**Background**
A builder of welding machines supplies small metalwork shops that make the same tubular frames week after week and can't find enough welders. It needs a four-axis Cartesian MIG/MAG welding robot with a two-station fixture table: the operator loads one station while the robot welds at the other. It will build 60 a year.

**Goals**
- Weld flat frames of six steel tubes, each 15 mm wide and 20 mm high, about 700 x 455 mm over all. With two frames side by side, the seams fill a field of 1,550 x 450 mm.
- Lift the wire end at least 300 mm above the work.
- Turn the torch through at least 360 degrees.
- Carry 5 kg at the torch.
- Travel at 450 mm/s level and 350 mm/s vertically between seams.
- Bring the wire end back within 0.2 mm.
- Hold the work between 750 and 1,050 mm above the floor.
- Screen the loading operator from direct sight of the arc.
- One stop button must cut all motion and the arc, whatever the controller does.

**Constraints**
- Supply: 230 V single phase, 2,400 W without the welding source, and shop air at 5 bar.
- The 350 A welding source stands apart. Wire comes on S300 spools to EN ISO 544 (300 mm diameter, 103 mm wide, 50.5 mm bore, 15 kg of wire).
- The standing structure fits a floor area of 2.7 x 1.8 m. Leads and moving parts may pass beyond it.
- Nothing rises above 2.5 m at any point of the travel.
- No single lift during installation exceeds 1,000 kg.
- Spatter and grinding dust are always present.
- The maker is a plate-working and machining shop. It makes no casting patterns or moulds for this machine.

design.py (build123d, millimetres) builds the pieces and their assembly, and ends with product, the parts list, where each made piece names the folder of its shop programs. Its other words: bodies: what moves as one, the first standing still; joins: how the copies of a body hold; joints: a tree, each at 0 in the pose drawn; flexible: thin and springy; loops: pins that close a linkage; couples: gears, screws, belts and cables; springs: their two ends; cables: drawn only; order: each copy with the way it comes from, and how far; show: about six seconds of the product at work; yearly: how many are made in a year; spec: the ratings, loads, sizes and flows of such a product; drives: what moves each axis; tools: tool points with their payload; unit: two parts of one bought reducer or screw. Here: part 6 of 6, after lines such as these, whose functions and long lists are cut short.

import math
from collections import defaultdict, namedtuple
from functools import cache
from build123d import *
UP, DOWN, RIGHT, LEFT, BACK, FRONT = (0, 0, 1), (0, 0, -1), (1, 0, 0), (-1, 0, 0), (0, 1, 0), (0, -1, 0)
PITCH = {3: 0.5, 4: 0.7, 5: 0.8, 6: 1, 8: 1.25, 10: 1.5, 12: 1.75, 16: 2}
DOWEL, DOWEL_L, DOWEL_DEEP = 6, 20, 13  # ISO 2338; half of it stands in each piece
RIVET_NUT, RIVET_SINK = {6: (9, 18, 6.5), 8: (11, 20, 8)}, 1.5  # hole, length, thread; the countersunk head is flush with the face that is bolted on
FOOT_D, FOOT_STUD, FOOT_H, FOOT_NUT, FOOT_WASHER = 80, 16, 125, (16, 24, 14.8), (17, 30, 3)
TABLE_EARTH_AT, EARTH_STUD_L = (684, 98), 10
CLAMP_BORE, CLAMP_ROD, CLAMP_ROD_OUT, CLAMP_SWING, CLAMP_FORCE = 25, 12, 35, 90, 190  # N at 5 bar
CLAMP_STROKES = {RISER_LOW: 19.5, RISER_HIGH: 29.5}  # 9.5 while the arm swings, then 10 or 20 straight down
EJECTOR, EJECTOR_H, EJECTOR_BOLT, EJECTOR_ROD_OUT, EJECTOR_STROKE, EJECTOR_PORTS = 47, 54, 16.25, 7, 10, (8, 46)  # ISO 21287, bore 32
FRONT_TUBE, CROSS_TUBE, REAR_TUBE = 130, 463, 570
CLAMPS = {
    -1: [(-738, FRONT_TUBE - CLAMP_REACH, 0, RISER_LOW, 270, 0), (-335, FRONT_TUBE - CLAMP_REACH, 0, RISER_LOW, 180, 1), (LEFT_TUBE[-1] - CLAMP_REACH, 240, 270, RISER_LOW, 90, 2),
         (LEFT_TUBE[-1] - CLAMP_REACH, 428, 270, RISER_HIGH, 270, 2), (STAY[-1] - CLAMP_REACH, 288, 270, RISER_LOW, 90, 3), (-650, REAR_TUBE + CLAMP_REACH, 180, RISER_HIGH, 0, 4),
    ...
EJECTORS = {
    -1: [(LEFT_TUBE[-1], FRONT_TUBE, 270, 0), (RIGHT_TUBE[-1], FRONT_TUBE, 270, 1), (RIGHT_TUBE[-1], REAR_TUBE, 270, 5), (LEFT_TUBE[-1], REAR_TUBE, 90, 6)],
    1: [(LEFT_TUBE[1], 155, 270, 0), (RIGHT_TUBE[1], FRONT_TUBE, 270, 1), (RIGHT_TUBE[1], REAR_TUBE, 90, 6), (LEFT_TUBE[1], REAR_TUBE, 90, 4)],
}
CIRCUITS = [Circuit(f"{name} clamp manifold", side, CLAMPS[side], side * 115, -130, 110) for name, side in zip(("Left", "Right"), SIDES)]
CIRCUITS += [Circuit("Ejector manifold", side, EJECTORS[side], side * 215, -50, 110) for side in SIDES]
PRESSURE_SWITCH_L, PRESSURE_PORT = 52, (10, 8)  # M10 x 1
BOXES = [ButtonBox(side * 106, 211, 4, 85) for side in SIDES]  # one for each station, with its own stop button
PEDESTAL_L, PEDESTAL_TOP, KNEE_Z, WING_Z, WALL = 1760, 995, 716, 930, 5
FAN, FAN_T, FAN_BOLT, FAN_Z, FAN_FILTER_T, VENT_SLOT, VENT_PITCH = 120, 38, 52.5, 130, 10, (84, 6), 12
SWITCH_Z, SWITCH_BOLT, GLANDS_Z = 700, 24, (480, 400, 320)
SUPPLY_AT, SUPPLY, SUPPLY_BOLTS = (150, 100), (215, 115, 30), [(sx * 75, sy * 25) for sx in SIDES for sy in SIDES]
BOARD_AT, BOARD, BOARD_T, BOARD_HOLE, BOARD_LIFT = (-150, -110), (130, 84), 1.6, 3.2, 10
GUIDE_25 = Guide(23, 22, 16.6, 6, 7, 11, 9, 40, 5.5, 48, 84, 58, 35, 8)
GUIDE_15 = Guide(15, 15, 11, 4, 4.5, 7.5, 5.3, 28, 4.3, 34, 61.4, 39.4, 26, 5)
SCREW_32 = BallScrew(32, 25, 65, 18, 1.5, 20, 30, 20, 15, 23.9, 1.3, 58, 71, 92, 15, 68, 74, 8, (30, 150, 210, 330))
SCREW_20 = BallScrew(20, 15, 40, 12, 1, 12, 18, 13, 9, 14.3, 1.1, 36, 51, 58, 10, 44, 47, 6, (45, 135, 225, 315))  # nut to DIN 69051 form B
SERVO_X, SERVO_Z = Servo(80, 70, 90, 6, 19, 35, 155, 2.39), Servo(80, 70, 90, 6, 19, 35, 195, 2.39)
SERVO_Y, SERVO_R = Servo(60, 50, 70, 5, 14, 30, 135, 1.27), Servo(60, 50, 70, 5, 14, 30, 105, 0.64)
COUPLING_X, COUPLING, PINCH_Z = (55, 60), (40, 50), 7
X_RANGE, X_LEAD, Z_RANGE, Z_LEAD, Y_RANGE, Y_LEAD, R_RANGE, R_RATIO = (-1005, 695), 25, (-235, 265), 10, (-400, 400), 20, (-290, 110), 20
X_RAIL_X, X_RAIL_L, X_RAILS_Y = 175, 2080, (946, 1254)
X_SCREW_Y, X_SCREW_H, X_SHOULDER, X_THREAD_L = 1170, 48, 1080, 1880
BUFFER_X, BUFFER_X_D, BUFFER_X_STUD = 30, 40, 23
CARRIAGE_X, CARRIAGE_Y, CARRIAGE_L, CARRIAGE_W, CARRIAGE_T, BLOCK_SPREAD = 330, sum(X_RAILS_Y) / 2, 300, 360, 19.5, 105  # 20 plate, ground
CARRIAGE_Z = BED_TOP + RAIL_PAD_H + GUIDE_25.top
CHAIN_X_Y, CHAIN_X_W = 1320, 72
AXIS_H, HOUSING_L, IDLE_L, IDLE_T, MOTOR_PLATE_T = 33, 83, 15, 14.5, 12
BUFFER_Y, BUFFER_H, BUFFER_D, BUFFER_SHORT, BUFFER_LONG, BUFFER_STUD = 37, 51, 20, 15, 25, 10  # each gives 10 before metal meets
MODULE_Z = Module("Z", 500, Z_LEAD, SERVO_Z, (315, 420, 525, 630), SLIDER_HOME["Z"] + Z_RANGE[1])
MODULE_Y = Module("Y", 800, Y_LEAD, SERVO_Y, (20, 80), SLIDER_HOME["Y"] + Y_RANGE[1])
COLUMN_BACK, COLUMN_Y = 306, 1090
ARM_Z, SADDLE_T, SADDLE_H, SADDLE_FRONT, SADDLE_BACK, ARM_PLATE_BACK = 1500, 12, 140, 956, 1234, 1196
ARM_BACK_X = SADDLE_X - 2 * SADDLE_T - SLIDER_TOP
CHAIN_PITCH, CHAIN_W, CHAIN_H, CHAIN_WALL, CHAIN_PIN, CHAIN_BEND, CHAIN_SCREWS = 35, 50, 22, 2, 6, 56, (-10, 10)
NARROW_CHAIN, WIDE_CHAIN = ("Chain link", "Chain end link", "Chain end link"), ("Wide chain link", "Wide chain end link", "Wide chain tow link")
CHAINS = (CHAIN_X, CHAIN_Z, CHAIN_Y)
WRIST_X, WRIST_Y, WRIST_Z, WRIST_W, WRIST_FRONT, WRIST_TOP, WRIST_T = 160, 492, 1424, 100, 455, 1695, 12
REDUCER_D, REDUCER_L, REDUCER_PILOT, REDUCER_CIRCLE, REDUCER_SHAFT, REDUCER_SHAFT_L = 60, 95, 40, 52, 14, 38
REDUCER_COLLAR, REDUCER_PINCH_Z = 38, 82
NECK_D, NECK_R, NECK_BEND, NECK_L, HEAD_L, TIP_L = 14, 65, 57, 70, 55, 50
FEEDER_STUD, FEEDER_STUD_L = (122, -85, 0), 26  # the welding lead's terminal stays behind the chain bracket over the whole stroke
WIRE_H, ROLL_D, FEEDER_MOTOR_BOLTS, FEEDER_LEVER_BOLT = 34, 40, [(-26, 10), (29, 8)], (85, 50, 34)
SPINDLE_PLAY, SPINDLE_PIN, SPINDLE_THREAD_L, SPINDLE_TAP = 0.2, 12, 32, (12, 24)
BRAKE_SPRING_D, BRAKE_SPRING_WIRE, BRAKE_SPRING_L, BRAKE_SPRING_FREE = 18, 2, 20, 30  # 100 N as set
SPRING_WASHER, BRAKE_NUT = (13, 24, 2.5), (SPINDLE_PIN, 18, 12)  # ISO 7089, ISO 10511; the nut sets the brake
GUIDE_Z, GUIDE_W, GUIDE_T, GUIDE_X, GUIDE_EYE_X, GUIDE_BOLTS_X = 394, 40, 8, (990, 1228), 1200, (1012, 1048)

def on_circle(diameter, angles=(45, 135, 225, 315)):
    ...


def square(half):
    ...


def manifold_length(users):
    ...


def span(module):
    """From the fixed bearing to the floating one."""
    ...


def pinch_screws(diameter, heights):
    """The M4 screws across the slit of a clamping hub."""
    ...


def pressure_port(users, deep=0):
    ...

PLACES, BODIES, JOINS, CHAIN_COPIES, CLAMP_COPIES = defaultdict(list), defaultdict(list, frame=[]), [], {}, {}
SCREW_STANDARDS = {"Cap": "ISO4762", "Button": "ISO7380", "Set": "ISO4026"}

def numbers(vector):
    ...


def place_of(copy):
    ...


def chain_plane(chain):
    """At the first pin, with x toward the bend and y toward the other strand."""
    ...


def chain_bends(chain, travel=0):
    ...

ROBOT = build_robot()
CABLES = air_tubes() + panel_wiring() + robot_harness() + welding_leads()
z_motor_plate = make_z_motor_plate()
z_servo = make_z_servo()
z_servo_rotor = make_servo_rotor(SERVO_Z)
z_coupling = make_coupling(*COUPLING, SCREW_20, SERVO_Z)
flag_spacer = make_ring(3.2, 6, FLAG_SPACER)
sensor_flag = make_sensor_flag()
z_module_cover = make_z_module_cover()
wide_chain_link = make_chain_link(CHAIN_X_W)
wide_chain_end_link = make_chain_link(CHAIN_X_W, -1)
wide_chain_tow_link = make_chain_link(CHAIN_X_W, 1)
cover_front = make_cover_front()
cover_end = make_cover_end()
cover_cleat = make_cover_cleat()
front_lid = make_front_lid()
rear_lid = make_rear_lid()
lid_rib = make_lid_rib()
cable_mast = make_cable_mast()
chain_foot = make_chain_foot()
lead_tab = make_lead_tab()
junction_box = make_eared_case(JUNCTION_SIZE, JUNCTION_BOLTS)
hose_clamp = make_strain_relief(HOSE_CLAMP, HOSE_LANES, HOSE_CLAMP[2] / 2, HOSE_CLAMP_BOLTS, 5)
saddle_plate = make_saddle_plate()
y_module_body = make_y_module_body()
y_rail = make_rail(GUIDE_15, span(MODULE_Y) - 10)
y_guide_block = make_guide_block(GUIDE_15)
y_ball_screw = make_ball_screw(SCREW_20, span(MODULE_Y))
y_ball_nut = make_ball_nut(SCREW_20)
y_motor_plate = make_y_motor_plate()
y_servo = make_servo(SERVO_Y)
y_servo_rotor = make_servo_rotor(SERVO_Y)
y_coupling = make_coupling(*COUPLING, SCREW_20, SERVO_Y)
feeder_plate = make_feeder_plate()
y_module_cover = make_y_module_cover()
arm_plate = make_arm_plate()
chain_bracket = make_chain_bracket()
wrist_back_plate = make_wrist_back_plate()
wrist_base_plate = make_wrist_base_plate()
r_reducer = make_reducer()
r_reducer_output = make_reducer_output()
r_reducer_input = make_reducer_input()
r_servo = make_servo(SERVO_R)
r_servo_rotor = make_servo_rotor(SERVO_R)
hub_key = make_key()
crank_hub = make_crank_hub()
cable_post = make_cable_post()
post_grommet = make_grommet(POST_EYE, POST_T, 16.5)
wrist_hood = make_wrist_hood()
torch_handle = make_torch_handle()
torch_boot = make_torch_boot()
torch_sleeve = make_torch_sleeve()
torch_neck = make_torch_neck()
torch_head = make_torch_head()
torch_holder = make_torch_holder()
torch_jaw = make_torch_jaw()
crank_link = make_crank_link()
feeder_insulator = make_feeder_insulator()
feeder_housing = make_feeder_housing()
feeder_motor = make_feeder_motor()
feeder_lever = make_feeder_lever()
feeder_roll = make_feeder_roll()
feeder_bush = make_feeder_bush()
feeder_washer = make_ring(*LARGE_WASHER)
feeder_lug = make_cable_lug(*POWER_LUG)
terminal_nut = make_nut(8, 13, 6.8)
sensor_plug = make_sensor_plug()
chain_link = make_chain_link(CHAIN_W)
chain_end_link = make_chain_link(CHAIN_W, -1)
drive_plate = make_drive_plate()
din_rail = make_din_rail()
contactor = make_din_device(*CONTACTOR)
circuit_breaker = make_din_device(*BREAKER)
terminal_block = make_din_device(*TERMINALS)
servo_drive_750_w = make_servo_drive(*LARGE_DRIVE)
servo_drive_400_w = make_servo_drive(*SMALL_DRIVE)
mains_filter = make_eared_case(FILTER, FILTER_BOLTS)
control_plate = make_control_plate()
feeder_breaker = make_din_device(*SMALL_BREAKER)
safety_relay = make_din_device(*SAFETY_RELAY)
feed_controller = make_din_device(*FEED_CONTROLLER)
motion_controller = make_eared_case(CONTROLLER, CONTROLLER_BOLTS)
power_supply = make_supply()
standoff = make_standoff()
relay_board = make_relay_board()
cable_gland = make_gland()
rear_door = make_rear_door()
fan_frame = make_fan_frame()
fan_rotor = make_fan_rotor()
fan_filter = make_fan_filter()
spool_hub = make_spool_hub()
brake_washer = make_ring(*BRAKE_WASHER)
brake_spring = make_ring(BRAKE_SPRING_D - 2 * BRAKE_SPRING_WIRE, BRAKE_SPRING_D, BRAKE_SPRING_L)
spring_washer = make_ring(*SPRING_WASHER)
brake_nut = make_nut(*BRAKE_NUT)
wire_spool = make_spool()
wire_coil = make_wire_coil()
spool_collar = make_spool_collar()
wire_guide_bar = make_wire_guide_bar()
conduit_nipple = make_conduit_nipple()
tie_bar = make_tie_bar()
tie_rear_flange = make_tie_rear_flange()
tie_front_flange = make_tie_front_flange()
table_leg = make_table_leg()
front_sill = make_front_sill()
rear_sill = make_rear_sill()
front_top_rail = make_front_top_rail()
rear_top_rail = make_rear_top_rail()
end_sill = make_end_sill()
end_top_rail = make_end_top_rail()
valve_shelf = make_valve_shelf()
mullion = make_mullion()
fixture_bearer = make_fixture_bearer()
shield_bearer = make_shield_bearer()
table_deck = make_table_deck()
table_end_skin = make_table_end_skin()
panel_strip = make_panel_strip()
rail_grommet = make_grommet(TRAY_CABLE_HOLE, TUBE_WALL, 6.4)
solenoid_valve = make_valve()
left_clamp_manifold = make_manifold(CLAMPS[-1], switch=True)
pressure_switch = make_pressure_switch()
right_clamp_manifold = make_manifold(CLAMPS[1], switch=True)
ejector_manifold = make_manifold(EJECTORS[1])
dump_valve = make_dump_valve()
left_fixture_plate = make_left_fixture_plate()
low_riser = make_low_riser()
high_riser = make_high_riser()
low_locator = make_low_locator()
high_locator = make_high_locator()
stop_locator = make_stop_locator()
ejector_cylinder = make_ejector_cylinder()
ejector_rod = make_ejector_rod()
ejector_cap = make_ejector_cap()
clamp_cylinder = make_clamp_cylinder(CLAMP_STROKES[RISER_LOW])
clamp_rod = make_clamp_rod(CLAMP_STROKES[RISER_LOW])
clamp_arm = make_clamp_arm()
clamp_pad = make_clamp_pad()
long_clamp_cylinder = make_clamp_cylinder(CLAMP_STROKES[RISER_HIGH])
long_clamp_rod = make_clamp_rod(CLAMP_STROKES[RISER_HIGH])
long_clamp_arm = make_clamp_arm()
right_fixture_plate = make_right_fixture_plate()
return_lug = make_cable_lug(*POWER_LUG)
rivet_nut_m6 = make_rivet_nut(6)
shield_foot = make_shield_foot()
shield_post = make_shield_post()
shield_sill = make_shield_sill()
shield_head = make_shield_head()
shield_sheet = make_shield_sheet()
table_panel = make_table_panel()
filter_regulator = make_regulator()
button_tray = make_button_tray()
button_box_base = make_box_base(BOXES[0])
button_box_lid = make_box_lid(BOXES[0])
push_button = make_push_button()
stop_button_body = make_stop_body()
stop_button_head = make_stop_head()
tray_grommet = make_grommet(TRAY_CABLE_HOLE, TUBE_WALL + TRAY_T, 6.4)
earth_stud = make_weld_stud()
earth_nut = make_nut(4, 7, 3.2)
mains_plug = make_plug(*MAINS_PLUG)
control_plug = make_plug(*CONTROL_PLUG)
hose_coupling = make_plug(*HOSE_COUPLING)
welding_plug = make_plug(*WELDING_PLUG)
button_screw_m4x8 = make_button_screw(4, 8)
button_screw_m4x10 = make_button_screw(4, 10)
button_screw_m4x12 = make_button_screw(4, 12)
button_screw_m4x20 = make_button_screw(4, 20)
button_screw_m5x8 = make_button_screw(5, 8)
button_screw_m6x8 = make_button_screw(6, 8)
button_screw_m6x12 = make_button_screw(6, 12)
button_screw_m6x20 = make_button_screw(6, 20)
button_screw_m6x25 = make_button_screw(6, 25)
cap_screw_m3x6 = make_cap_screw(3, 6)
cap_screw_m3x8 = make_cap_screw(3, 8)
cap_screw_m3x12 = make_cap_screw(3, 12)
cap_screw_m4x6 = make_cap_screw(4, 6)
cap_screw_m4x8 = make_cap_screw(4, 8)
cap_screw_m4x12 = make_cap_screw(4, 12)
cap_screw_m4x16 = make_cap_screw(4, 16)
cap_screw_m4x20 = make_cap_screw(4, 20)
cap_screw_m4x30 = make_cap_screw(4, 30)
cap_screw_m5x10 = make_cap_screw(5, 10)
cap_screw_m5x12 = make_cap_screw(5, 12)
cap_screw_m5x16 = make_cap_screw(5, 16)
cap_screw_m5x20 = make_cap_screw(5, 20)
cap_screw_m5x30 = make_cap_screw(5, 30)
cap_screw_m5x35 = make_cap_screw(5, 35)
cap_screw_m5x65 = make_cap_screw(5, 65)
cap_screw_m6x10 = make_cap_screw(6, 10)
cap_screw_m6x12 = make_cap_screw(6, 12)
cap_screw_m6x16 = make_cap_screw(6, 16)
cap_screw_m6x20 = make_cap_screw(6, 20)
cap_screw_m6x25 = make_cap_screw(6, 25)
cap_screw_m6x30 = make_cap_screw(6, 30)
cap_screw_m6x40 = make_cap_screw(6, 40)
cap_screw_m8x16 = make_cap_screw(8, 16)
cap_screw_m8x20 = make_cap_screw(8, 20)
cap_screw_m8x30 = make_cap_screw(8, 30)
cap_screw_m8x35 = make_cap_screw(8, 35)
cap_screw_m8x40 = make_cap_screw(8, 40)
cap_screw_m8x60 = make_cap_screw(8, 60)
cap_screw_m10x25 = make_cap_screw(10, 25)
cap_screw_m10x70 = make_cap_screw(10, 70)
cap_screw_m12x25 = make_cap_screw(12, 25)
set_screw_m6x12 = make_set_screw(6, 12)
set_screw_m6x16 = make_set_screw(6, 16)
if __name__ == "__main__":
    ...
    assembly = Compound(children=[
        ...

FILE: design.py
        *[place * z_motor_plate for place in PLACES["Z motor plate"]],  # Z motor plate
        *[place * z_servo for place in PLACES["Z servo"]],  # Z servo
        *[place * z_servo_rotor for place in PLACES["Z servo rotor"]],  # Z servo rotor
        *[place * z_coupling for place in PLACES["Z coupling"]],  # Z coupling
        *[place * flag_spacer for place in PLACES["Flag spacer"]],  # Flag spacer
        *[place * sensor_flag for place in PLACES["Sensor flag"]],  # Sensor flag
        *[place * z_module_cover for place in PLACES["Z module cover"]],  # Z module cover
        *[place * wide_chain_link for place in PLACES["Wide chain link"]],  # Wide chain link
        *[place * wide_chain_end_link for place in PLACES["Wide chain end link"]],  # Wide chain end link
        *[place * wide_chain_tow_link for place in PLACES["Wide chain tow link"]],  # Wide chain tow link
        *[place * cover_front for place in PLACES["Cover front"]],  # Cover front
        *[place * cover_end for place in PLACES["Cover end"]],  # Cover end
        *[place * cover_cleat for place in PLACES["Cover cleat"]],  # Cover cleat
        *[place * front_lid for place in PLACES["Front lid"]],  # Front lid
        *[place * rear_lid for place in PLACES["Rear lid"]],  # Rear lid
        *[place * lid_rib for place in PLACES["Lid rib"]],  # Lid rib
        *[place * cable_mast for place in PLACES["Cable mast"]],  # Cable mast
        *[place * chain_foot for place in PLACES["Chain foot"]],  # Chain foot
        *[place * lead_tab for place in PLACES["Lead tab"]],  # Lead tab
        *[place * junction_box for place in PLACES["Junction box"]],  # Junction box
        *[place * hose_clamp for place in PLACES["Hose clamp"]],  # Hose clamp
        *[place * saddle_plate for place in PLACES["Saddle plate"]],  # Saddle plate
        *[place * y_module_body for place in PLACES["Y module body"]],  # Y module body
        *[place * y_rail for place in PLACES["Y rail"]],  # Y rail
        *[place * y_guide_block for place in PLACES["Y guide block"]],  # Y guide block
        *[place * y_ball_screw for place in PLACES["Y ball screw"]],  # Y ball screw
        *[place * y_ball_nut for place in PLACES["Y ball nut"]],  # Y ball nut
        *[place * y_motor_plate for place in PLACES["Y motor plate"]],  # Y motor plate
        *[place * y_servo for place in PLACES["Y servo"]],  # Y servo
        *[place * y_servo_rotor for place in PLACES["Y servo rotor"]],  # Y servo rotor
        *[place * y_coupling for place in PLACES["Y coupling"]],  # Y coupling
        *[place * feeder_plate for place in PLACES["Feeder plate"]],  # Feeder plate
        *[place * y_module_cover for place in PLACES["Y module cover"]],  # Y module cover
        *[place * arm_plate for place in PLACES["Arm plate"]],  # Arm plate
        *[place * chain_bracket for place in PLACES["Chain bracket"]],  # Chain bracket
        *[place * wrist_back_plate for place in PLACES["Wrist back plate"]],  # Wrist back plate
        *[place * wrist_base_plate for place in PLACES["Wrist base plate"]],  # Wrist base plate
        *[place * r_reducer for place in PLACES["R reducer"]],  # R reducer
        *[place * r_reducer_output for place in PLACES["R reducer output"]],  # R reducer output
        *[place * r_reducer_input for place in PLACES["R reducer input"]],  # R reducer input
        *[place * r_servo for place in PLACES["R servo"]],  # R servo
        *[place * r_servo_rotor for place in PLACES["R servo rotor"]],  # R servo rotor
        *[place * hub_key for place in PLACES["Hub key"]],  # Hub key
        *[place * crank_hub for place in PLACES["Crank hub"]],  # Crank hub
        *[place * cable_post for place in PLACES["Cable post"]],  # Cable post
        *[place * post_grommet for place in PLACES["Post grommet"]],  # Post grommet
        *[place * wrist_hood for place in PLACES["Wrist hood"]],  # Wrist hood
        *[place * torch_handle for place in PLACES["Torch handle"]],  # Torch handle
        *[place * torch_boot for place in PLACES["Torch boot"]],  # Torch boot
        *[place * torch_sleeve for place in PLACES["Torch sleeve"]],  # Torch sleeve
        *[place * torch_neck for place in PLACES["Torch neck"]],  # Torch neck
        *[place * torch_head for place in PLACES["Torch head"]],  # Torch head
        *[place * torch_holder for place in PLACES["Torch holder"]],  # Torch holder
        *[place * torch_jaw for place in PLACES["Torch jaw"]],  # Torch jaw
        *[place * crank_link for place in PLACES["Crank link"]],  # Crank link
        *[place * feeder_insulator for place in PLACES["Feeder insulator"]],  # Feeder insulator
        *[place * feeder_housing for place in PLACES["Feeder housing"]],  # Feeder housing
        *[place * feeder_motor for place in PLACES["Feeder motor"]],  # Feeder motor
        *[place * feeder_lever for place in PLACES["Feeder lever"]],  # Feeder lever
        *[place * feeder_roll for place in PLACES["Feeder roll"]],  # Feeder roll
        *[place * feeder_bush for place in PLACES["Feeder bush"]],  # Feeder bush
        *[place * feeder_washer for place in PLACES["Feeder washer"]],  # Feeder washer
        *[place * feeder_lug for place in PLACES["Feeder lug"]],  # Feeder lug
        *[place * terminal_nut for place in PLACES["Terminal nut"]],  # Terminal nut
        *[place * sensor_plug for place in PLACES["Sensor plug"]],  # Sensor plug
        *[place * chain_link for place in PLACES["Chain link"]],  # Chain link
        *[place * chain_end_link for place in PLACES["Chain end link"]],  # Chain end link
        *[place * drive_plate for place in PLACES["Drive plate"]],  # Drive plate
        *[place * din_rail for place in PLACES["DIN rail"]],  # DIN rail
        *[place * contactor for place in PLACES["Contactor"]],  # Contactor
        *[place * circuit_breaker for place in PLACES["Circuit breaker"]],  # Circuit breaker
        *[place * terminal_block for place in PLACES["Terminal block"]],  # Terminal block
        *[place * servo_drive_750_w for place in PLACES["Servo drive 750 W"]],  # Servo drive 750 W
        *[place * servo_drive_400_w for place in PLACES["Servo drive 400 W"]],  # Servo drive 400 W
        *[place * mains_filter for place in PLACES["Mains filter"]],  # Mains filter
        *[place * control_plate for place in PLACES["Control plate"]],  # Control plate
        *[place * feeder_breaker for place in PLACES["Feeder breaker"]],  # Feeder breaker
        *[place * safety_relay for place in PLACES["Safety relay"]],  # Safety relay
        *[place * feed_controller for place in PLACES["Feed controller"]],  # Feed controller
        *[place * motion_controller for place in PLACES["Motion controller"]],  # Motion controller
        *[place * power_supply for place in PLACES["Power supply"]],  # Power supply
        *[place * standoff for place in PLACES["Standoff"]],  # Standoff
        *[place * relay_board for place in PLACES["Relay board"]],  # Relay board
        *[place * cable_gland for place in PLACES["Cable gland"]],  # Cable gland
        *[place * rear_door for place in PLACES["Rear door"]],  # Rear door
        *[place * fan_frame for place in PLACES["Fan frame"]],  # Fan frame
        *[place * fan_rotor for place in PLACES["Fan rotor"]],  # Fan rotor
        *[place * fan_filter for place in PLACES["Fan filter"]],  # Fan filter
        *[place * spool_hub for place in PLACES["Spool hub"]],  # Spool hub
        *[place * brake_washer for place in PLACES["Brake washer"]],  # Brake washer
        *[place * brake_spring for place in PLACES["Brake spring"]],  # Brake spring
        *[place * spring_washer for place in PLACES["Spring washer"]],  # Spring washer
        *[place * brake_nut for place in PLACES["Brake nut"]],  # Brake nut
        *[place * wire_spool for place in PLACES["Wire spool"]],  # Wire spool
        *[place * wire_coil for place in PLACES["Wire coil"]],  # Wire coil
        *[place * spool_collar for place in PLACES["Spool collar"]],  # Spool collar
        *[place * wire_guide_bar for place in PLACES["Wire guide bar"]],  # Wire guide bar
        *[place * conduit_nipple for place in PLACES["Conduit nipple"]],  # Conduit nipple
        *[place * tie_bar for place in PLACES["Tie bar"]],  # Tie bar
        *[place * tie_rear_flange for place in PLACES["Tie rear flange"]],  # Tie rear flange
        *[place * tie_front_flange for place in PLACES["Tie front flange"]],  # Tie front flange
        *[place * table_leg for place in PLACES["Table leg"]],  # Table leg
        *[place * front_sill for place in PLACES["Front sill"]],  # Front sill
        *[place * rear_sill for place in PLACES["Rear sill"]],  # Rear sill
        *[place * front_top_rail for place in PLACES["Front top rail"]],  # Front top rail
        *[place * rear_top_rail for place in PLACES["Rear top rail"]],  # Rear top rail
        *[place * end_sill for place in PLACES["End sill"]],  # End sill
        *[place * end_top_rail for place in PLACES["End top rail"]],  # End top rail
        *[place * valve_shelf for place in PLACES["Valve shelf"]],  # Valve shelf
        *[place * mullion for place in PLACES["Mullion"]],  # Mullion
        *[place * fixture_bearer for place in PLACES["Fixture bearer"]],  # Fixture bearer
        *[place * shield_bearer for place in PLACES["Shield bearer"]],  # Shield bearer
        *[place * table_deck for place in PLACES["Table deck"]],  # Table deck
        *[place * table_end_skin for place in PLACES["Table end skin"]],  # Table end skin
        *[place * panel_strip for place in PLACES["Panel strip"]],  # Panel strip
        *[place * rail_grommet for place in PLACES["Rail grommet"]],  # Rail grommet
        *[place * solenoid_valve for place in PLACES["Solenoid valve"]],  # Solenoid valve
        *[place * left_clamp_manifold for place in PLACES["Left clamp manifold"]],  # Left clamp manifold
        *[place * pressure_switch for place in PLACES["Pressure switch"]],  # Pressure switch
        *[place * right_clamp_manifold for place in PLACES["Right clamp manifold"]],  # Right clamp manifold
        *[place * ejector_manifold for place in PLACES["Ejector manifold"]],  # Ejector manifold
        *[place * dump_valve for place in PLACES["Dump valve"]],  # Dump valve
        *[place * left_fixture_plate for place in PLACES["Left fixture plate"]],  # Left fixture plate
        *[place * low_riser for place in PLACES["Low riser"]],  # Low riser
        *[place * high_riser for place in PLACES["High riser"]],  # High riser
        *[place * low_locator for place in PLACES["Low locator"]],  # Low locator
        *[place * high_locator for place in PLACES["High locator"]],  # High locator
        *[place * stop_locator for place in PLACES["Stop locator"]],  # Stop locator
        *[place * ejector_cylinder for place in PLACES["Ejector cylinder"]],  # Ejector cylinder
        *[place * ejector_rod for place in PLACES["Ejector rod"]],  # Ejector rod
        *[place * ejector_cap for place in PLACES["Ejector cap"]],  # Ejector cap
        *[place * clamp_cylinder for place in PLACES["Clamp cylinder"]],  # Clamp cylinder
        *[place * clamp_rod for place in PLACES["Clamp rod"]],  # Clamp rod
        *[place * clamp_arm for place in PLACES["Clamp arm"]],  # Clamp arm
        *[place * clamp_pad for place in PLACES["Clamp pad"]],  # Clamp pad
        *[place * long_clamp_cylinder for place in PLACES["Long clamp cylinder"]],  # Long clamp cylinder
        *[place * long_clamp_rod for place in PLACES["Long clamp rod"]],  # Long clamp rod
        *[place * long_clamp_arm for place in PLACES["Long clamp arm"]],  # Long clamp arm
        *[place * right_fixture_plate for place in PLACES["Right fixture plate"]],  # Right fixture plate
        *[place * return_lug for place in PLACES["Return lug"]],  # Return lug
        *[place * rivet_nut_m6 for place in PLACES["Rivet nut M6"]],  # Rivet nut M6
        *[place * shield_foot for place in PLACES["Shield foot"]],  # Shield foot
        *[place * shield_post for place in PLACES["Shield post"]],  # Shield post
        *[place * shield_sill for place in PLACES["Shield sill"]],  # Shield sill
        *[place * shield_head for place in PLACES["Shield head"]],  # Shield head
        *[place * shield_sheet for place in PLACES["Shield sheet"]],  # Shield sheet
        *[place * table_panel for place in PLACES["Table panel"]],  # Table panel
        *[place * filter_regulator for place in PLACES["Filter regulator"]],  # Filter regulator
        *[place * button_tray for place in PLACES["Button tray"]],  # Button tray
        *[place * button_box_base for place in PLACES["Button box base"]],  # Button box base
        *[place * button_box_lid for place in PLACES["Button box lid"]],  # Button box lid
        *[place * push_button for place in PLACES["Push button"]],  # Push button
        *[place * stop_button_body for place in PLACES["Stop button body"]],  # Stop button body
        *[place * stop_button_head for place in PLACES["Stop button head"]],  # Stop button head
        *[place * tray_grommet for place in PLACES["Tray grommet"]],  # Tray grommet
        *[place * earth_stud for place in PLACES["Earth stud"]],  # Earth stud
        *[place * earth_nut for place in PLACES["Earth nut"]],  # Earth nut
        *[place * mains_plug for place in PLACES["Mains plug"]],  # Mains plug
        *[place * control_plug for place in PLACES["Control plug"]],  # Control plug
        *[place * hose_coupling for place in PLACES["Hose coupling"]],  # Hose coupling
        *[place * welding_plug for place in PLACES["Welding plug"]],  # Welding plug
        *[place * button_screw_m4x8 for place in PLACES["Button screw M4x8"]],  # Button screw M4x8
        *[place * button_screw_m4x10 for place in PLACES["Button screw M4x10"]],  # Button screw M4x10
        *[place * button_screw_m4x12 for place in PLACES["Button screw M4x12"]],  # Button screw M4x12
        *[place * button_screw_m4x20 for place in PLACES["Button screw M4x20"]],  # Button screw M4x20
        *[place * button_screw_m5x8 for place in PLACES["Button screw M5x8"]],  # Button screw M5x8
        *[place * button_screw_m6x8 for place in PLACES["Button screw M6x8"]],  # Button screw M6x8
        *[place * button_screw_m6x12 for place in PLACES["Button screw M6x12"]],  # Button screw M6x12
        *[place * button_screw_m6x20 for place in PLACES["Button screw M6x20"]],  # Button screw M6x20
        *[place * button_screw_m6x25 for place in PLACES["Button screw M6x25"]],  # Button screw M6x25
        *[place * cap_screw_m3x6 for place in PLACES["Cap screw M3x6"]],  # Cap screw M3x6
        *[place * cap_screw_m3x8 for place in PLACES["Cap screw M3x8"]],  # Cap screw M3x8
        *[place * cap_screw_m3x12 for place in PLACES["Cap screw M3x12"]],  # Cap screw M3x12
        *[place * cap_screw_m4x6 for place in PLACES["Cap screw M4x6"]],  # Cap screw M4x6
        *[place * cap_screw_m4x8 for place in PLACES["Cap screw M4x8"]],  # Cap screw M4x8
        *[place * cap_screw_m4x12 for place in PLACES["Cap screw M4x12"]],  # Cap screw M4x12
        *[place * cap_screw_m4x16 for place in PLACES["Cap screw M4x16"]],  # Cap screw M4x16
        *[place * cap_screw_m4x20 for place in PLACES["Cap screw M4x20"]],  # Cap screw M4x20
        *[place * cap_screw_m4x30 for place in PLACES["Cap screw M4x30"]],  # Cap screw M4x30
        *[place * cap_screw_m5x10 for place in PLACES["Cap screw M5x10"]],  # Cap screw M5x10
        *[place * cap_screw_m5x12 for place in PLACES["Cap screw M5x12"]],  # Cap screw M5x12
        *[place * cap_screw_m5x16 for place in PLACES["Cap screw M5x16"]],  # Cap screw M5x16
        *[place * cap_screw_m5x20 for place in PLACES["Cap screw M5x20"]],  # Cap screw M5x20
        *[place * cap_screw_m5x30 for place in PLACES["Cap screw M5x30"]],  # Cap screw M5x30
        *[place * cap_screw_m5x35 for place in PLACES["Cap screw M5x35"]],  # Cap screw M5x35

        *[place * cap_screw_m5x65 for place in PLACES["Cap screw M5x65"]],  # Cap screw M5x65
        *[place * cap_screw_m6x10 for place in PLACES["Cap screw M6x10"]],  # Cap screw M6x10
        *[place * cap_screw_m6x12 for place in PLACES["Cap screw M6x12"]],  # Cap screw M6x12
        *[place * cap_screw_m6x16 for place in PLACES["Cap screw M6x16"]],  # Cap screw M6x16
        *[place * cap_screw_m6x20 for place in PLACES["Cap screw M6x20"]],  # Cap screw M6x20
        *[place * cap_screw_m6x25 for place in PLACES["Cap screw M6x25"]],  # Cap screw M6x25
        *[place * cap_screw_m6x30 for place in PLACES["Cap screw M6x30"]],  # Cap screw M6x30
        *[place * cap_screw_m6x40 for place in PLACES["Cap screw M6x40"]],  # Cap screw M6x40
        *[place * cap_screw_m8x16 for place in PLACES["Cap screw M8x16"]],  # Cap screw M8x16
        *[place * cap_screw_m8x20 for place in PLACES["Cap screw M8x20"]],  # Cap screw M8x20
        *[place * cap_screw_m8x30 for place in PLACES["Cap screw M8x30"]],  # Cap screw M8x30
        *[place * cap_screw_m8x35 for place in PLACES["Cap screw M8x35"]],  # Cap screw M8x35
        *[place * cap_screw_m8x40 for place in PLACES["Cap screw M8x40"]],  # Cap screw M8x40
        *[place * cap_screw_m8x60 for place in PLACES["Cap screw M8x60"]],  # Cap screw M8x60
        *[place * cap_screw_m10x25 for place in PLACES["Cap screw M10x25"]],  # Cap screw M10x25
        *[place * cap_screw_m10x70 for place in PLACES["Cap screw M10x70"]],  # Cap screw M10x70
        *[place * cap_screw_m12x25 for place in PLACES["Cap screw M12x25"]],  # Cap screw M12x25
        *[place * set_screw_m6x12 for place in PLACES["Set screw M6x12"]],  # Set screw M6x12
        *[place * set_screw_m6x16 for place in PLACES["Set screw M6x16"]],  # Set screw M6x16
    ])


def made(material, finish, *names):
    return {name: {"folder": name.lower().replace(" ", "_"), "material": material, "finish": finish} for name in names}


def bought(name, finish, material, grams, *threads):
    return {"bought": name, "finish": finish, "material": material, "grams": grams, **({"threads": [t for group in threads for t in group]} if threads else {})}


def threads(size, points, start, end, male=False, pitch=None):
    return [{"male": male, "d": size, "pitch": pitch or PITCH[size], "from": [x, y, start], "to": [x, y, end]} for x, y in points]


def pressure_thread(users):
    return [{"male": False, "d": PRESSURE_PORT[0], "pitch": 1, "from": pressure_port(users), "to": pressure_port(users, PRESSURE_PORT[1])}]


def pinch_threads(diameter, heights):
    return [{"male": False, "d": 4, "pitch": PITCH[4], "from": [x, -0.75, z], "to": [x, -12, z]} for x, _, z in pinch_screws(diameter, heights)]


def axis_parts(axis, guide, rail_l, screw, lead, thread_l, kilonewtons):
    rail = f"profile rail and carriage {15 if guide is GUIDE_15 else 25}, standard, {rail_l} long, two carriages"
    ball_screw = f"ball screw and nut {screw.d} x {lead}, thread {thread_l} long, {kilonewtons} kN"
    per_mm, block_g, screw_per_mm, nut_g = (1.45, 180, 2.4, 338) if guide is GUIDE_15 else (3.21, 510, 6.2, 1214)
    return {
        f"{axis} rail": bought(rail, "ground steel", BEARING_STEEL, round(per_mm * rail_l)),
        f"{axis} guide block": bought(rail, "ground steel", BEARING_STEEL, block_g, threads(guide.screw, square(guide.bolts / 2), guide.top, guide.top - guide.deep)),
        f"{axis} ball screw": bought(ball_screw, "ground steel", BEARING_STEEL, round(screw_per_mm * thread_l),
                                     threads(screw.journal, CENTRE, 2 + screw.thread_l - screw.journal_l, -screw.journal_l, True, screw.fine)),
        f"{axis} ball nut": bought(ball_screw, "ground steel", BEARING_STEEL, nut_g),
    }


def servo_parts(axis, servo, rating, grams):
    name = f"AC servo motor {servo.frame} frame, 220 V {rating}, {servo.torque} N m, 3000 rpm, absolute encoder"
    return {f"{axis} servo": bought(name, "black paint", ALUMINIUM, round(0.75 * grams)), f"{axis} servo rotor": bought(name, "steel", "steel C45", round(0.25 * grams))}


def joint(name, kind, on, moves, copy, **more):
    """A joint on the z axis of that copy."""
    plane = Plane(place_of(copy))
    return {"name": name, "type": kind, "on": on, "moves": moves, "at": numbers(plane.origin), "axis": numbers(plane.z_dir), **more}


def clamp_drive(body, clamp):
    """The piston's force at 5 and at 6 bar, as a torque on its helix."""
    torque = CLAMP_FORCE * clamp.stroke / 1000 / math.radians(CLAMP_SWING)
    return {"joint": body, "by": [clamp.cylinder, clamp.rod], "rated": round(torque, 1), "peak": round(1.2 * torque, 1), "speed": 180}


def chain_hinges(chain):
    bodies = [chain.fixed] + [f"{chain.axis} chain {n + 1}" for n in range(chain.links)]
    return [joint(body, "hinge", before, body, copy, range=[round(-3 - bend, 1), round(CHAIN_BEND - 1 - bend, 1)], limp=True)
            for before, body, copy, bend in zip(bodies, bodies[1:], CHAIN_COPIES[chain.axis], chain_bends(chain))]


def with_chains(*moves):
    steps, now = [], defaultdict(float)
    for seconds, goal in moves:
        start = {name: now[name] for name in goal}
        count = max(math.ceil(2 * abs(goal[axis] - start[axis]) / CHAIN_PITCH) for axis in "XZY" if axis in goal)
        for k in range(1, count + 1):
            move = {name: round(start[name] + (value - start[name]) * k / count, 2) for name, value in goal.items()}
            for chain in (chain for chain in CHAINS if chain.axis in goal):
                bends = list(enumerate(zip(chain_bends(chain, move[chain.axis]), chain_bends(chain)), 1))
                move.update({f"{chain.axis} chain {n}": round(bend - drawn, 4) for n, (bend, drawn) in bends[1:-1]})
            steps.append({"move": {name: value for name, value in move.items() if value != now[name]}, "seconds": round(seconds / count, 3), "steady": True})
            now.update(move)
    return steps


STEEL, SHEET, ALUMINIUM, BEARING_STEEL, ACETAL = "mild steel S235", "steel DC01", "aluminium 6061-T6", "bearing steel 100Cr6", "acetal (POM)"
GREY, BLUE, CENTRE = "#c9cdd0 paint", "#26368f paint", [(0, 0)]
SWING_CLAMP, LONG_SWING_CLAMP = [f"pneumatic swing clamp cylinder, bore 25, stroke {stroke}, 90 degrees, with arm and push-in fittings" for stroke in CLAMP_STROKES.values()]
COMPACT_CYLINDER = "compact air cylinder 32 x 10 with push-in fittings"
REDUCER = "planetary reducer 60, 20:1, 3 arcmin, 40 N m"
FEEDER = "MIG wire feeder unit with gear motor 24 V 80 W"
TORCH = "MIG machine torch 350 A, air-cooled, with changeable swan neck"
WIRE = "welding wire ER70S-6 1.0 mm, 15 kg on an S300 spool"
STATION = "push-button station 22 mm, IP65, 24 V, with its buttons"
DRAG_CHAIN, WIDE_DRAG_CHAIN = [f"cable drag chain 18 x {width - 9} inside, pitch {CHAIN_PITCH}" for width in (CHAIN_W, CHAIN_X_W)]
FIXED_UNIT, FLOATING_UNIT = "ball screw support bearing unit BK25", "ball screw support bearing unit BF25"
FAN_UNIT, MAIN_SWITCH, THRUST_BEARING = "axial fan 120 x 38, 24 V 5 W", "main switch 2-pole 230 V 25 A", "angular contact ball bearing 7002, 15 x 32 x 9"
EJECTOR_NUMBERS = range(1, len(PLACES["Ejector rod"]) + 1)
RIGHT_EJECTORS = EJECTOR_NUMBERS[len(EJECTORS[-1]):]
RIGHT_CLAMPS_SHUT = {body: CLAMP_SWING * clamp.to_work / clamp.stroke for body, clamp in CLAMP_COPIES.items() if clamp.station > 0}

product = {
    "name": "Four-axis CNC welding robot with two-station table",
    "yearly": 60,
    "pieces": {
        **made(STEEL, GREY, "Foot plate", "Table leg", "Front top rail", "Rear top rail", "Front sill", "Rear sill", "End sill", "End top rail", "Fixture bearer", "Shield bearer",
               "Mullion", "Panel strip", "Valve shelf", "Table deck", "Front wall", "Rear wall", "Left end wall", "Right end wall", "Pedestal floor", "Wing belly", "Wing end",
               "Pedestal leg", "Pedestal post", "Bed beam", "Bed rib", "Seat bar", "Plate bearer", "Bracket sole", "Bracket spine", "Front gusset", "Rear gusset", "Bracket back", "Bracket cap"),
        **made(SHEET, GREY, "Table panel", "Table end skin", "Rear door"),
        **made(STEEL, BLUE, "Anchor upright", "Anchor toe", "Tie bar", "Tie rear flange", "Tie front flange", "Left fixture plate", "Right fixture plate", "Low riser", "High riser",
               "Low locator", "High locator", "Stop locator", "Shield post", "Shield head", "Shield sill", "Shield foot", "Bed plate", "Cover cleat", "End stop", "Cable post", "Wire guide bar"),
        **made(SHEET, BLUE, "Shield sheet", "Cover front", "Cover end", "Front lid", "Rear lid", "Lid rib"),
        **made(STEEL, "black paint", "Button tray", "Chain bracket", "Chain tow plate"),
        **made(STEEL, "#4a4a48 paint", "Cable mast", "Chain foot", "Lead tab"),
        **made(STEEL, "blackened steel", "Rail pad", "X motor mount", "Nut housing", "Carriage plate", "Spool spindle"),
        **made("galvanised steel DX51D", "zinc steel", "Drive plate", "Control plate", "Sensor flag", "Way cover", "Way cover stool"),
        **made("aluminium 6063-T6", "anodised aluminium", "Z module body", "Y module body", "Z module cover", "Y module cover"),
        **made(ALUMINIUM, "anodised aluminium", "Bearing housing", "Idle block", "Bearing cap", "Z motor plate", "Y motor plate", "Slider", "Saddle plate", "Arm plate", "Wrist back plate",
               "Wrist base plate", "Crank hub", "Crank link", "Torch holder", "Torch jaw", "Feeder plate", "Ejector cap"),
        **made("stainless steel 304", "stainless steel", "Wrist hood"),
        **made(ACETAL, "#e4e2bc plastic", "Clamp pad"),
        **made(ACETAL, "white plastic", "Torch sleeve"),
        **made(ACETAL, "black plastic", "Feeder insulator", "Spool hub", "Spool collar"),
        **made("phenolic laminate", "brown plastic", "Feeder bush"),
        **made("FR4", "green", "Relay board"),
        # Screws in the moving links go in with medium threadlocker
        **{name: {"bought": f"{SCREW_STANDARDS[name.split()[0]]} {name.split()[-1]}", "finish": "zinc steel" if "Button" in name else "blackened steel"}
           for name in PLACES if name.split()[0] in SCREW_STANDARDS and " screw " in name},
        **{f"Rivet nut M{size}": bought(f"blind rivet nut M{size}, countersunk head, sheet 4-7, steel", "zinc steel", STEEL, size - 1, threads(size, CENTRE, thread - length, -length))
           for size, (_, length, thread) in RIVET_NUT.items()},
        "Foot lock nut": {"bought": "ISO4032 M16"},
        "Foot washer": {"bought": "ISO7089 M16"},
        "Dowel": {"bought": f"ISO2338 {DOWEL}x{DOWEL_L}"},
        "Spring washer": {"bought": "ISO7089 M12"},
        "Brake nut": bought("self-locking hexagon nut ISO 10511 M12", "zinc steel", STEEL, 17, threads(SPINDLE_PIN, CENTRE, 0, BRAKE_NUT[2])),
        "Terminal nut": {"bought": "ISO4032 M8"},
        "Earth nut": {"bought": "ISO4032 M4"},
        "Earth stud": bought("weld stud ISO 13918 PT M4 x 10", "zinc steel", STEEL, 1, threads(4, CENTRE, 1, EARTH_STUD_L, True)),
        "Flag spacer": bought("round spacer 3.2 x 6 x 5", "zinc steel", STEEL, 1),
        "Feeder washer": bought("large washer ISO 7093 M6", "zinc steel", STEEL, 3),
        "Brake washer": bought("large washer ISO 7093 M12", "zinc steel", STEEL, 22),
        "Brake spring": bought(f"compression spring, wire {BRAKE_SPRING_WIRE}, outside {BRAKE_SPRING_D}, free length {BRAKE_SPRING_FREE}", "steel", "spring steel", 8),
        "Hub key": bought("parallel key DIN 6885 A 5 x 5 x 16", "steel", "steel C45", 3),
        "Levelling foot": bought("steel levelling foot M16 x 100, base 80, 1500 kg", "steel", STEEL, 620, threads(FOOT_STUD, CENTRE, 34, FOOT_H, True)),
        **axis_parts("X", GUIDE_25, X_RAIL_L, SCREW_32, X_LEAD, X_THREAD_L, 23.7),
        **axis_parts("Z", GUIDE_15, span(MODULE_Z) - 10, SCREW_20, Z_LEAD, span(MODULE_Z), 14),
        **axis_parts("Y", GUIDE_15, span(MODULE_Y) - 10, SCREW_20, Y_LEAD, span(MODULE_Y), 11.1),
        **servo_parts("X", SERVO_X, "750 W, high inertia 3 kg cm2", 3400),  # the load reflects 30 kg cm2
        **servo_parts("Z", SERVO_Z, "750 W with 24 V brake", 3800),
        **servo_parts("Y", SERVO_Y, "400 W", 1400),
        **servo_parts("R", SERVO_R, "200 W", 1000),
        "Fixed bearing unit": bought(FIXED_UNIT, "blackened steel", STEEL, 2100),
        "Fixed unit inner rings": bought(FIXED_UNIT, "steel", BEARING_STEEL, 200),
        "Floating bearing unit": bought(FLOATING_UNIT, "blackened steel", STEEL, 1400),
        "Floating unit inner ring": bought(FLOATING_UNIT, "steel", BEARING_STEEL, 70),
        "X lock nut": bought("bearing lock nut M25 x 1.5", "blackened steel", "steel C45", 80, threads(SCREW_32.journal, CENTRE, 0, SCREW_32.thread_l, pitch=SCREW_32.fine)),
        "Module lock nut": bought("bearing lock nut M15 x 1", "blackened steel", "steel C45", 22, threads(SCREW_20.journal, CENTRE, 0, SCREW_20.thread_l, pitch=SCREW_20.fine)),
        "X circlip": {**bought("external circlip DIN 471 25 x 1.2", "blackened steel", "spring steel", 2), "flexible": True},
        "Module circlip": {**bought("external circlip DIN 471 15 x 1", "blackened steel", "spring steel", 1), "flexible": True},
        "Thrust bearing outer ring": bought(THRUST_BEARING, "steel", BEARING_STEEL, 21),
        "Thrust bearing inner ring": bought(THRUST_BEARING, "steel", BEARING_STEEL, 10),
        "Idle bearing outer ring": {"bought": "BEARING 6002"},
        "Idle bearing inner ring": {"bought": "BEARING 6002"},
        "Spacer sleeve": bought("ground bearing spacer 15 x 20 x 10", "steel", "steel C45", 11),
        "X coupling": bought("clamping jaw coupling 55 x 60, bores 20 and 19, 35 N m", "aluminium", ALUMINIUM, 330, pinch_threads(COUPLING_X[0], (PINCH_Z, COUPLING_X[1] - PINCH_Z))),
        "Z coupling": bought("clamping jaw coupling 40 x 50, bores 12 and 19, 17 N m", "aluminium", ALUMINIUM, 135, pinch_threads(COUPLING[0], (PINCH_Z, COUPLING[1] - PINCH_Z))),
        "Y coupling": bought("clamping jaw coupling 40 x 50, bores 12 and 14, 17 N m", "aluminium", ALUMINIUM, 145, pinch_threads(COUPLING[0], (PINCH_Z, COUPLING[1] - PINCH_Z))),
        "X buffer": bought("rubber buffer 40 x 30, stud M8 x 23", "black rubber", "rubber", 70, threads(8, CENTRE, 0, -BUFFER_X_STUD, True)),
        "Short buffer": bought("cellular polyurethane buffer 20 x 15, stud M6 x 10", "black rubber", "rubber", 8, threads(6, CENTRE, 0, -BUFFER_STUD, True)),
        "Long buffer": bought("cellular polyurethane buffer 20 x 25, stud M6 x 10", "black rubber", "rubber", 10, threads(6, CENTRE, 0, -BUFFER_STUD, True)),
        "Chain link": bought(DRAG_CHAIN, "#2b2b33 plastic", "PA6-GF30", 13),
        "Chain end link": bought(DRAG_CHAIN, "#2b2b33 plastic", "PA6-GF30", 14),
        **{piece: bought(WIDE_DRAG_CHAIN, "#2b2b33 plastic", "PA6-GF30", 17) for piece in WIDE_CHAIN},
        "Limit sensor": bought("flat inductive proximity switch 24 V, top-sensing 5 mm, NC", "dark grey plastic", "ABS", 20),
        "Sensor plug": bought("M12 sensor plug and socket, 4 pins, 24 V", "dark grey plastic", "PA6", 20),
        "R reducer": bought(REDUCER, "aluminium", "steel C45", 800, threads(5, on_circle(REDUCER_CIRCLE), 0, 12), threads(5, on_circle(SERVO_R.circle), REDUCER_L, REDUCER_L - 12)),
        "R reducer output": bought(REDUCER, "steel", "alloy steel 42CrMo4", 350),
        "R reducer input": bought(REDUCER, "steel", "alloy steel 42CrMo4", 180, pinch_threads(REDUCER_COLLAR, [REDUCER_PINCH_Z])),
        "Torch handle": bought(TORCH, "black plastic", "PA6", 390),
        "Torch boot": bought(TORCH, "black rubber", "rubber", 60),
        "Torch neck": bought(TORCH, "black paint", "copper", 150),
        "Torch head": bought(TORCH, "chrome", "copper", 80),
        "Feeder housing": bought(FEEDER, "#55575a paint", ALUMINIUM, 1100, [
            {"male": False, "d": 6, "pitch": PITCH[6], "from": [FEEDER_LEVER_BOLT[0], 22, WIRE_H], "to": [FEEDER_LEVER_BOLT[0], 6, WIRE_H]},
            {"male": True, "d": 8, "pitch": PITCH[8], "from": list(FEEDER_STUD), "to": [FEEDER_STUD[0] + FEEDER_STUD_L, *FEEDER_STUD[1:]]}]),
        "Feeder motor": bought(FEEDER, "#9a9da2 paint", STEEL, 1900, threads(6, FEEDER_MOTOR_BOLTS, 0, -14)),
        "Feeder lever": bought(FEEDER, "black paint", ALUMINIUM, 400),
        "Feeder roll": bought(FEEDER, "steel", "steel C45", 200),
        "Wire spool": bought(WIRE, "black plastic", "PS", 750),
        "Wire coil": bought(WIRE, "copper", STEEL, 15000),
        "Conduit nipple": bought("insulating wire conduit fitting M12", "black plastic", "PA6", 6, threads(12, CENTRE, 0, -GUIDE_T, True)),
        "Clamp cylinder": bought(SWING_CLAMP, "black paint", ALUMINIUM, 230),
        "Clamp rod": bought(SWING_CLAMP, "chrome", "steel C45", 90),
        "Clamp arm": bought(SWING_CLAMP, "black paint", "steel C45", 80),
        "Long clamp cylinder": bought(LONG_SWING_CLAMP, "black paint", ALUMINIUM, 230),
        "Long clamp rod": bought(LONG_SWING_CLAMP, "chrome", "steel C45", 90),
        "Long clamp arm": bought(LONG_SWING_CLAMP, "black paint", "steel C45", 80),
        "Ejector cylinder": bought(COMPACT_CYLINDER, "aluminium", ALUMINIUM, 250),
        "Ejector rod": bought(COMPACT_CYLINDER, "chrome", "steel C45", 60, threads(8, CENTRE, EJECTOR_H + EJECTOR_ROD_OUT, EJECTOR_H + EJECTOR_ROD_OUT - 14)),
        "Solenoid valve": bought("5/2 air valve G1/4, two coils 24 V 3 W", "aluminium", ALUMINIUM, 320),
        **{manifold: bought(f"air manifold, 2 x {len(users)} push-in outlets for 8 mm tube", "aluminium", ALUMINIUM, round(2.9 * manifold_length(users)),
                            *[pressure_thread(users)] * (users is CLAMPS[station])) for manifold, station, users, *_ in CIRCUITS},
        "Filter regulator": bought("air filter regulator G1/4 with gauge, lockable shut-off valve and wall plate, 10 bar", "aluminium", ALUMINIUM, 650),
        "Dump valve": bought("3/2 soft-start and dump air valve G1/4, coil 24 V 3 W, vents without power, with silencer and four-way branch", "aluminium", ALUMINIUM, 480),
        "Pressure switch": bought("pressure switch M10 x 1, 1 to 10 bar, 24 V", "brass", "brass C360", 60, threads(PRESSURE_PORT[0], CENTRE, 0, 1 - PRESSURE_PORT[1], True, 1)),
        "Button box base": bought(STATION, "black plastic", "ABS", 90),
        "Button box lid": bought(STATION, "#e3a81c plastic", "ABS", 85),
        "Push button": bought(STATION, "chrome", "zinc", 60),
        "Stop button body": bought(STATION, "chrome", "zinc", 75),
        "Stop button head": bought(STATION, "red plastic", "PA6", 20),
        "Junction box": bought("sensor junction box with 8 terminals and four M12 glands, IP65", "#3c3c3c paint", ALUMINIUM, 250),
        "Servo drive 750 W": bought("AC servo drive 220 V 750 W, 5.5 A, 17 A peak, with dynamic brake that shorts the motor windings without power", "dark grey plastic", "ABS", 1300),
        "Servo drive 400 W": bought("AC servo drive 220 V 400 W, 2.8 A, 10 A peak, with dynamic brake that shorts the motor windings without power", "dark grey plastic", "ABS", 900),
        "Mains filter": bought("mains filter 250 V 16 A", "zinc steel", STEEL, 400),
        "Motion controller": bought("four-axis welding motion controller 24 V 10 W, 24 inputs, 12 sinking outputs", "dark grey paint", STEEL, 900),
        "Power supply": bought("enclosed power supply 230 V to 24 V 14.6 A, 350 W", "aluminium", ALUMINIUM, 760, threads(4, SUPPLY_BOLTS, 0, 5)),
        "DIN rail": bought("top hat rail EN 60715 35 x 7.5, 250 long", "zinc steel", STEEL, 85),
        "Circuit breaker": bought("circuit breaker 2-pole 230 V C16", "white plastic", "PA6", 220),
        "Feeder breaker": bought("circuit breaker 1-pole 24 V DC C8", "white plastic", "PA6", 110),
        "Contactor": bought("contactor 3-pole 230 V 18 A, coil 24 V", "grey plastic", "PA6", 380),
        "Safety relay": bought("two-channel safety relay 24 V, three contacts 6 A", "yellow plastic", "PA6", 190),
        "Feed controller": bought("rail-mounted PWM speed controller 24 V 10 A, 0-10 V and enable inputs", "grey plastic", "PA6", 130),
        "Terminal block": bought("rail terminal block, 10 ways with earth, 24 A", "grey plastic", "PA6", 100),
        "Standoff": bought("hexagon standoff M3 x 10, male and female", "brass", "brass C360", 2, threads(3, CENTRE, 0, -6, True), threads(3, CENTRE, BOARD_LIFT, BOARD_LIFT - 7)),
        "Fan frame": bought(FAN_UNIT, "black plastic", "PBT-GF30", 200, threads(4, square(FAN_BOLT), 0, 12)),
        "Fan rotor": bought(FAN_UNIT, "black plastic", "PBT-GF30", 100),
        "Fan filter": bought("filter guard with mat for a 120 fan", "black plastic", "ABS", 50),
        "Main switch body": bought(MAIN_SWITCH, "black plastic", "PA6", 150, threads(4, square(SWITCH_BOLT), -WALL, -WALL - 12)),
        "Main switch knob": bought(MAIN_SWITCH, "red plastic", "PA6", 40),
        "Return lug": bought("cable lug 50 mm2, M8", "copper", "copper", 30),
        "Feeder lug": bought("cable lug 50 mm2, M8", "copper", "copper", 30),
        "Earth lug": bought("ring terminal 2.5 mm2, M4, for the earth wire", "brass", "brass C260", 2),
        "Mains plug": bought("CEE mains plug 230 V 16 A, with earth", "blue plastic", "PA6", 130),
        "Control plug": bought("7-pin circular plug, 24 V 5 A", "chrome", "zinc", 35),  # to the welding source and to the teach pendant
        "Welding plug": bought("welding cable plug 35-50, 400 A", "black rubber", "brass C360", 120),
        "Hose coupling": bought("quick hose coupling plug, 10 bar", "brass", "brass C360", 45),
        "Rail grommet": bought("rubber grommet for a 10 mm hole, panel 4", "black rubber", "rubber", 1),
        "Tray grommet": bought("rubber grommet for a 10 mm hole, panel 8", "black rubber", "rubber", 1),
        "Post grommet": bought("split rubber grommet for a 22 mm hole, panel 8", "black rubber", "rubber", 3),
        "Floor grommet": bought("rubber grommet for a 50 mm hole, panel 5", "black rubber", "rubber", 8),
        "Strain relief": bought("split strain relief block for nine leads", "black plastic", "PA6", 12),
        "Hose clamp": bought("split strain relief block for leads of 16, 8 and 10 mm", "black plastic", "PA6", 38),
        "Chain cable entry": bought("split membrane cable entry grommet for nine leads, IP54", "black rubber", "rubber", 16),
        "Bed cable entry": bought("split membrane cable entry grommet for four leads, IP54", "black rubber", "rubber", 11),
        "Cable gland": bought("cable gland M20 x 1.5", "black plastic", "PA6", 12, threads(20, CENTRE, 0, -12, True, 1.5)),
    },
    "bodies": dict(BODIES),
    "joins": JOINS,
    "joints": [
        # The ranges are the full strokes. Within them the taught path keeps the torch clear of clamps, shield and bed cover.
        {"name": "X", "type": "slide", "on": "frame", "moves": "column", "at": [CARRIAGE_X, X_RAILS_Y[0], CARRIAGE_Z], "axis": RIGHT, "range": X_RANGE},
        {"name": "Z", "type": "slide", "on": "column", "moves": "saddle", "at": [COLUMN_BACK - AXIS_H, COLUMN_Y, ARM_Z], "axis": UP, "range": Z_RANGE},
        {"name": "Y", "type": "slide", "on": "saddle", "moves": "arm", "at": [ARM_BACK_X + AXIS_H, COLUMN_Y, ARM_Z], "axis": FRONT, "range": Y_RANGE},
        {"name": "R", "type": "hinge", "on": "arm", "moves": "crank", "at": [WRIST_X, WRIST_Y, WRIST_Z], "axis": UP, "range": R_RANGE},  # 200 each way from the front
        *[joint(f"{axis} rotor", "hinge", on, f"{axis} rotor", f"{axis} servo-1") for axis, on in zip("XZYR", ("frame", "column", "arm", "arm"))],
        joint("wire feed", "hinge", "arm", "feed roll", "Feeder roll-1"),
        joint("spool", "hinge", "frame", "spool", "Spool hub-1", holds_by=["Brake washer-1", "Spool hub-1"]),
        *[joint(f"stop button {n}", "slide", "frame", f"stop button {n}", f"Stop button head-{n}", range=[-5, 0], holds_by=[f"Stop button body-{n}", f"Stop button head-{n}"])
          for n in range(1, len(BOXES) + 1)],
        *[joint(body, "screw", "frame", body, clamp.rod, range=[0, CLAMP_SWING], pitch=-clamp.stroke * 360 / CLAMP_SWING) for body, clamp in CLAMP_COPIES.items()],
        *[joint(f"ejector {n}", "slide", "frame", f"ejector {n}", f"Ejector rod-{n}", range=[0, EJECTOR_STROKE]) for n in EJECTOR_NUMBERS],
        *[hinge for chain in CHAINS for hinge in chain_hinges(chain)],
    ],
    "loops": [{"between": [f"{chain.axis} chain {chain.links}", chain.moving], "at": numbers(place_of(CHAIN_COPIES[chain.axis][-1]).position), "axis": numbers(chain_plane(chain).z_dir)}
              for chain in CHAINS],
    "couples": [
        *[{"follows": f"{axis} rotor", "drive": axis, "ratio": -360 / lead, "between": [f"{axis} ball screw-1", f"{axis} ball nut-1"], "unit": True}
          for axis, lead in zip("XZY", (X_LEAD, Z_LEAD, Y_LEAD))],
        {"follows": "R rotor", "drive": "R", "ratio": R_RATIO, "between": ["R reducer input-1", "R reducer output-1"], "unit": True},
    ],
    "drives": [
        {"joint": "X", "by": ["X servo-1", "X servo rotor-1"], "rated": 540, "peak": 1620, "speed": 500},
        {"joint": "Z", "by": ["Z servo-1", "Z servo rotor-1"], "rated": 1350, "peak": 4050, "speed": 400, "brake": True},
        {"joint": "Y", "by": ["Y servo-1", "Y servo rotor-1"], "rated": 355, "peak": 1070, "speed": 500},
        {"joint": "R", "by": ["R servo-1", "R servo rotor-1"], "rated": 12, "peak": 36, "speed": 180},
        {"joint": "wire feed", "by": ["Feeder housing-1", "Feeder roll-1"], "rated": 3, "peak": 6, "speed": 900},
        *[clamp_drive(body, clamp) for body, clamp in CLAMP_COPIES.items()],
        *[{"joint": f"ejector {n}", "by": [f"Ejector cylinder-{n}", f"Ejector rod-{n}"], "rated": 400, "peak": 480, "speed": 100} for n in EJECTOR_NUMBERS],
    ],
    "tools": [{"on": "Torch head-1", "at": numbers((place_of("Torch head-1") * Location((0, 0, HEAD_L + TIP_L))).position), "payload_kg": 5}],
    "springs": [{"copy": "Brake spring-1", "from": ["frame", numbers(place_of("Brake spring-1").position)], "to": ["frame", numbers(place_of("Spring washer-1").position)]}],
    # Supply rails
    #   230 V, 16 A: mains plug, main switch, breaker, filter; then the power supply, and through two poles of the contactor the four drives. Drive plate, frame and table each have an earth stud.
    #   24 V, 14.6 A: power supply to the terminals, 9.1 A at the most. Controller, safety relay, valves and fans 1.4 A.
    #     Feeder 3.3 A, 6.6 A peak: C8 breaker, the contactor's third pole, 10 A feed controller.
    #     Through the safety relay 1.1 A: contactor coil, dump valve, and the relay board (fuse 2 A) with its four coils, the brake and the gas valve.
    #   Welding, 350 A: the red lead from the source through the clamps on mast and feeder plate to the feeder's stud, the torch cable, and a return from each fixture plate.
    #     Feeder, torch, spool and wire conduit are insulated from the frame.
    #   Air, 5 bar: coupling, shut-off valve and filter regulator, dump valve, and at each station one valve for the clamps and one for the ejectors.
    # Drivers and inputs
    #   X motor and encoder: first 750 W drive, two leads along the bed under the way cover.
    #   Z motor and encoder: second 750 W drive, X chain, up the column. Z brake: that drive's brake output works relay K1; its own lead takes the same way.
    #   Y and R motors and encoders: the 400 W drives, uncut through the X, Z and Y chains.
    #   Feeder motor: the feed controller, which relay K2 enables, through all three chains.
    #   The welding source's gas valve: relay K3, control plug. Its arc start: relay K4 in series with the safety relay's third contact, control plug.
    #   Limit sensors: controller inputs; those of Z and Y by the junction box. Pressure switches, one on each station's clamping line: controller inputs.
    #   Stop buttons: in series in both channels of the safety relay, where the leads of both button boxes end. Push buttons: from there on to controller inputs.
    #     Whatever the controller does, the relay's first contact drops the contactor (feeder, and drives, which then short their motors' windings),
    #     its second the dump valve (all cylinders vent) and every coil of the relay board (brake on, gas off), and its third opens the arc start.
    #   Air valves: controller outputs, a three-core lead to each, looped to its second coil. Fans: the 24 V terminals. Teach pendant: second control plug.
    "cables": CABLES,
    "order": ROBOT.steps,
    "show": with_chains(
        (1.0, {**RIGHT_CLAMPS_SHUT, "X": 245, "Y": WRIST_Y - FRONT_TUBE, "Z": 40, "R": -45}),
        (0.5, {"Z": -120}),
        (0.9, {"X": 255, "R": -135, "wire feed": 360, "spool": 54}),
        (0.3, {"Z": -60}),
        (1.0, {"X": 570, "Y": WRIST_Y - CROSS_TUBE + 15, "R": -40}),
        (0.3, {"Z": -120}),
        (0.9, {"Y": WRIST_Y - CROSS_TUBE, "R": -100, "wire feed": 720, "spool": 107}),
        (1.0, {"Z": 245, "Y": -230, "R": 0, **dict.fromkeys(RIGHT_CLAMPS_SHUT, 0)}),
        (2.6, {"X": -750, **{f"ejector {n}": EJECTOR_STROKE for n in RIGHT_EJECTORS}}),
        (0.9, {"Y": 150, "Z": -100, "R": -150}),
    ),
    "spec": {"grams": 1080000, "volts": 230, "watts": 2400},  # mass estimated: 750 kg of robot, 330 kg of table and wire
}
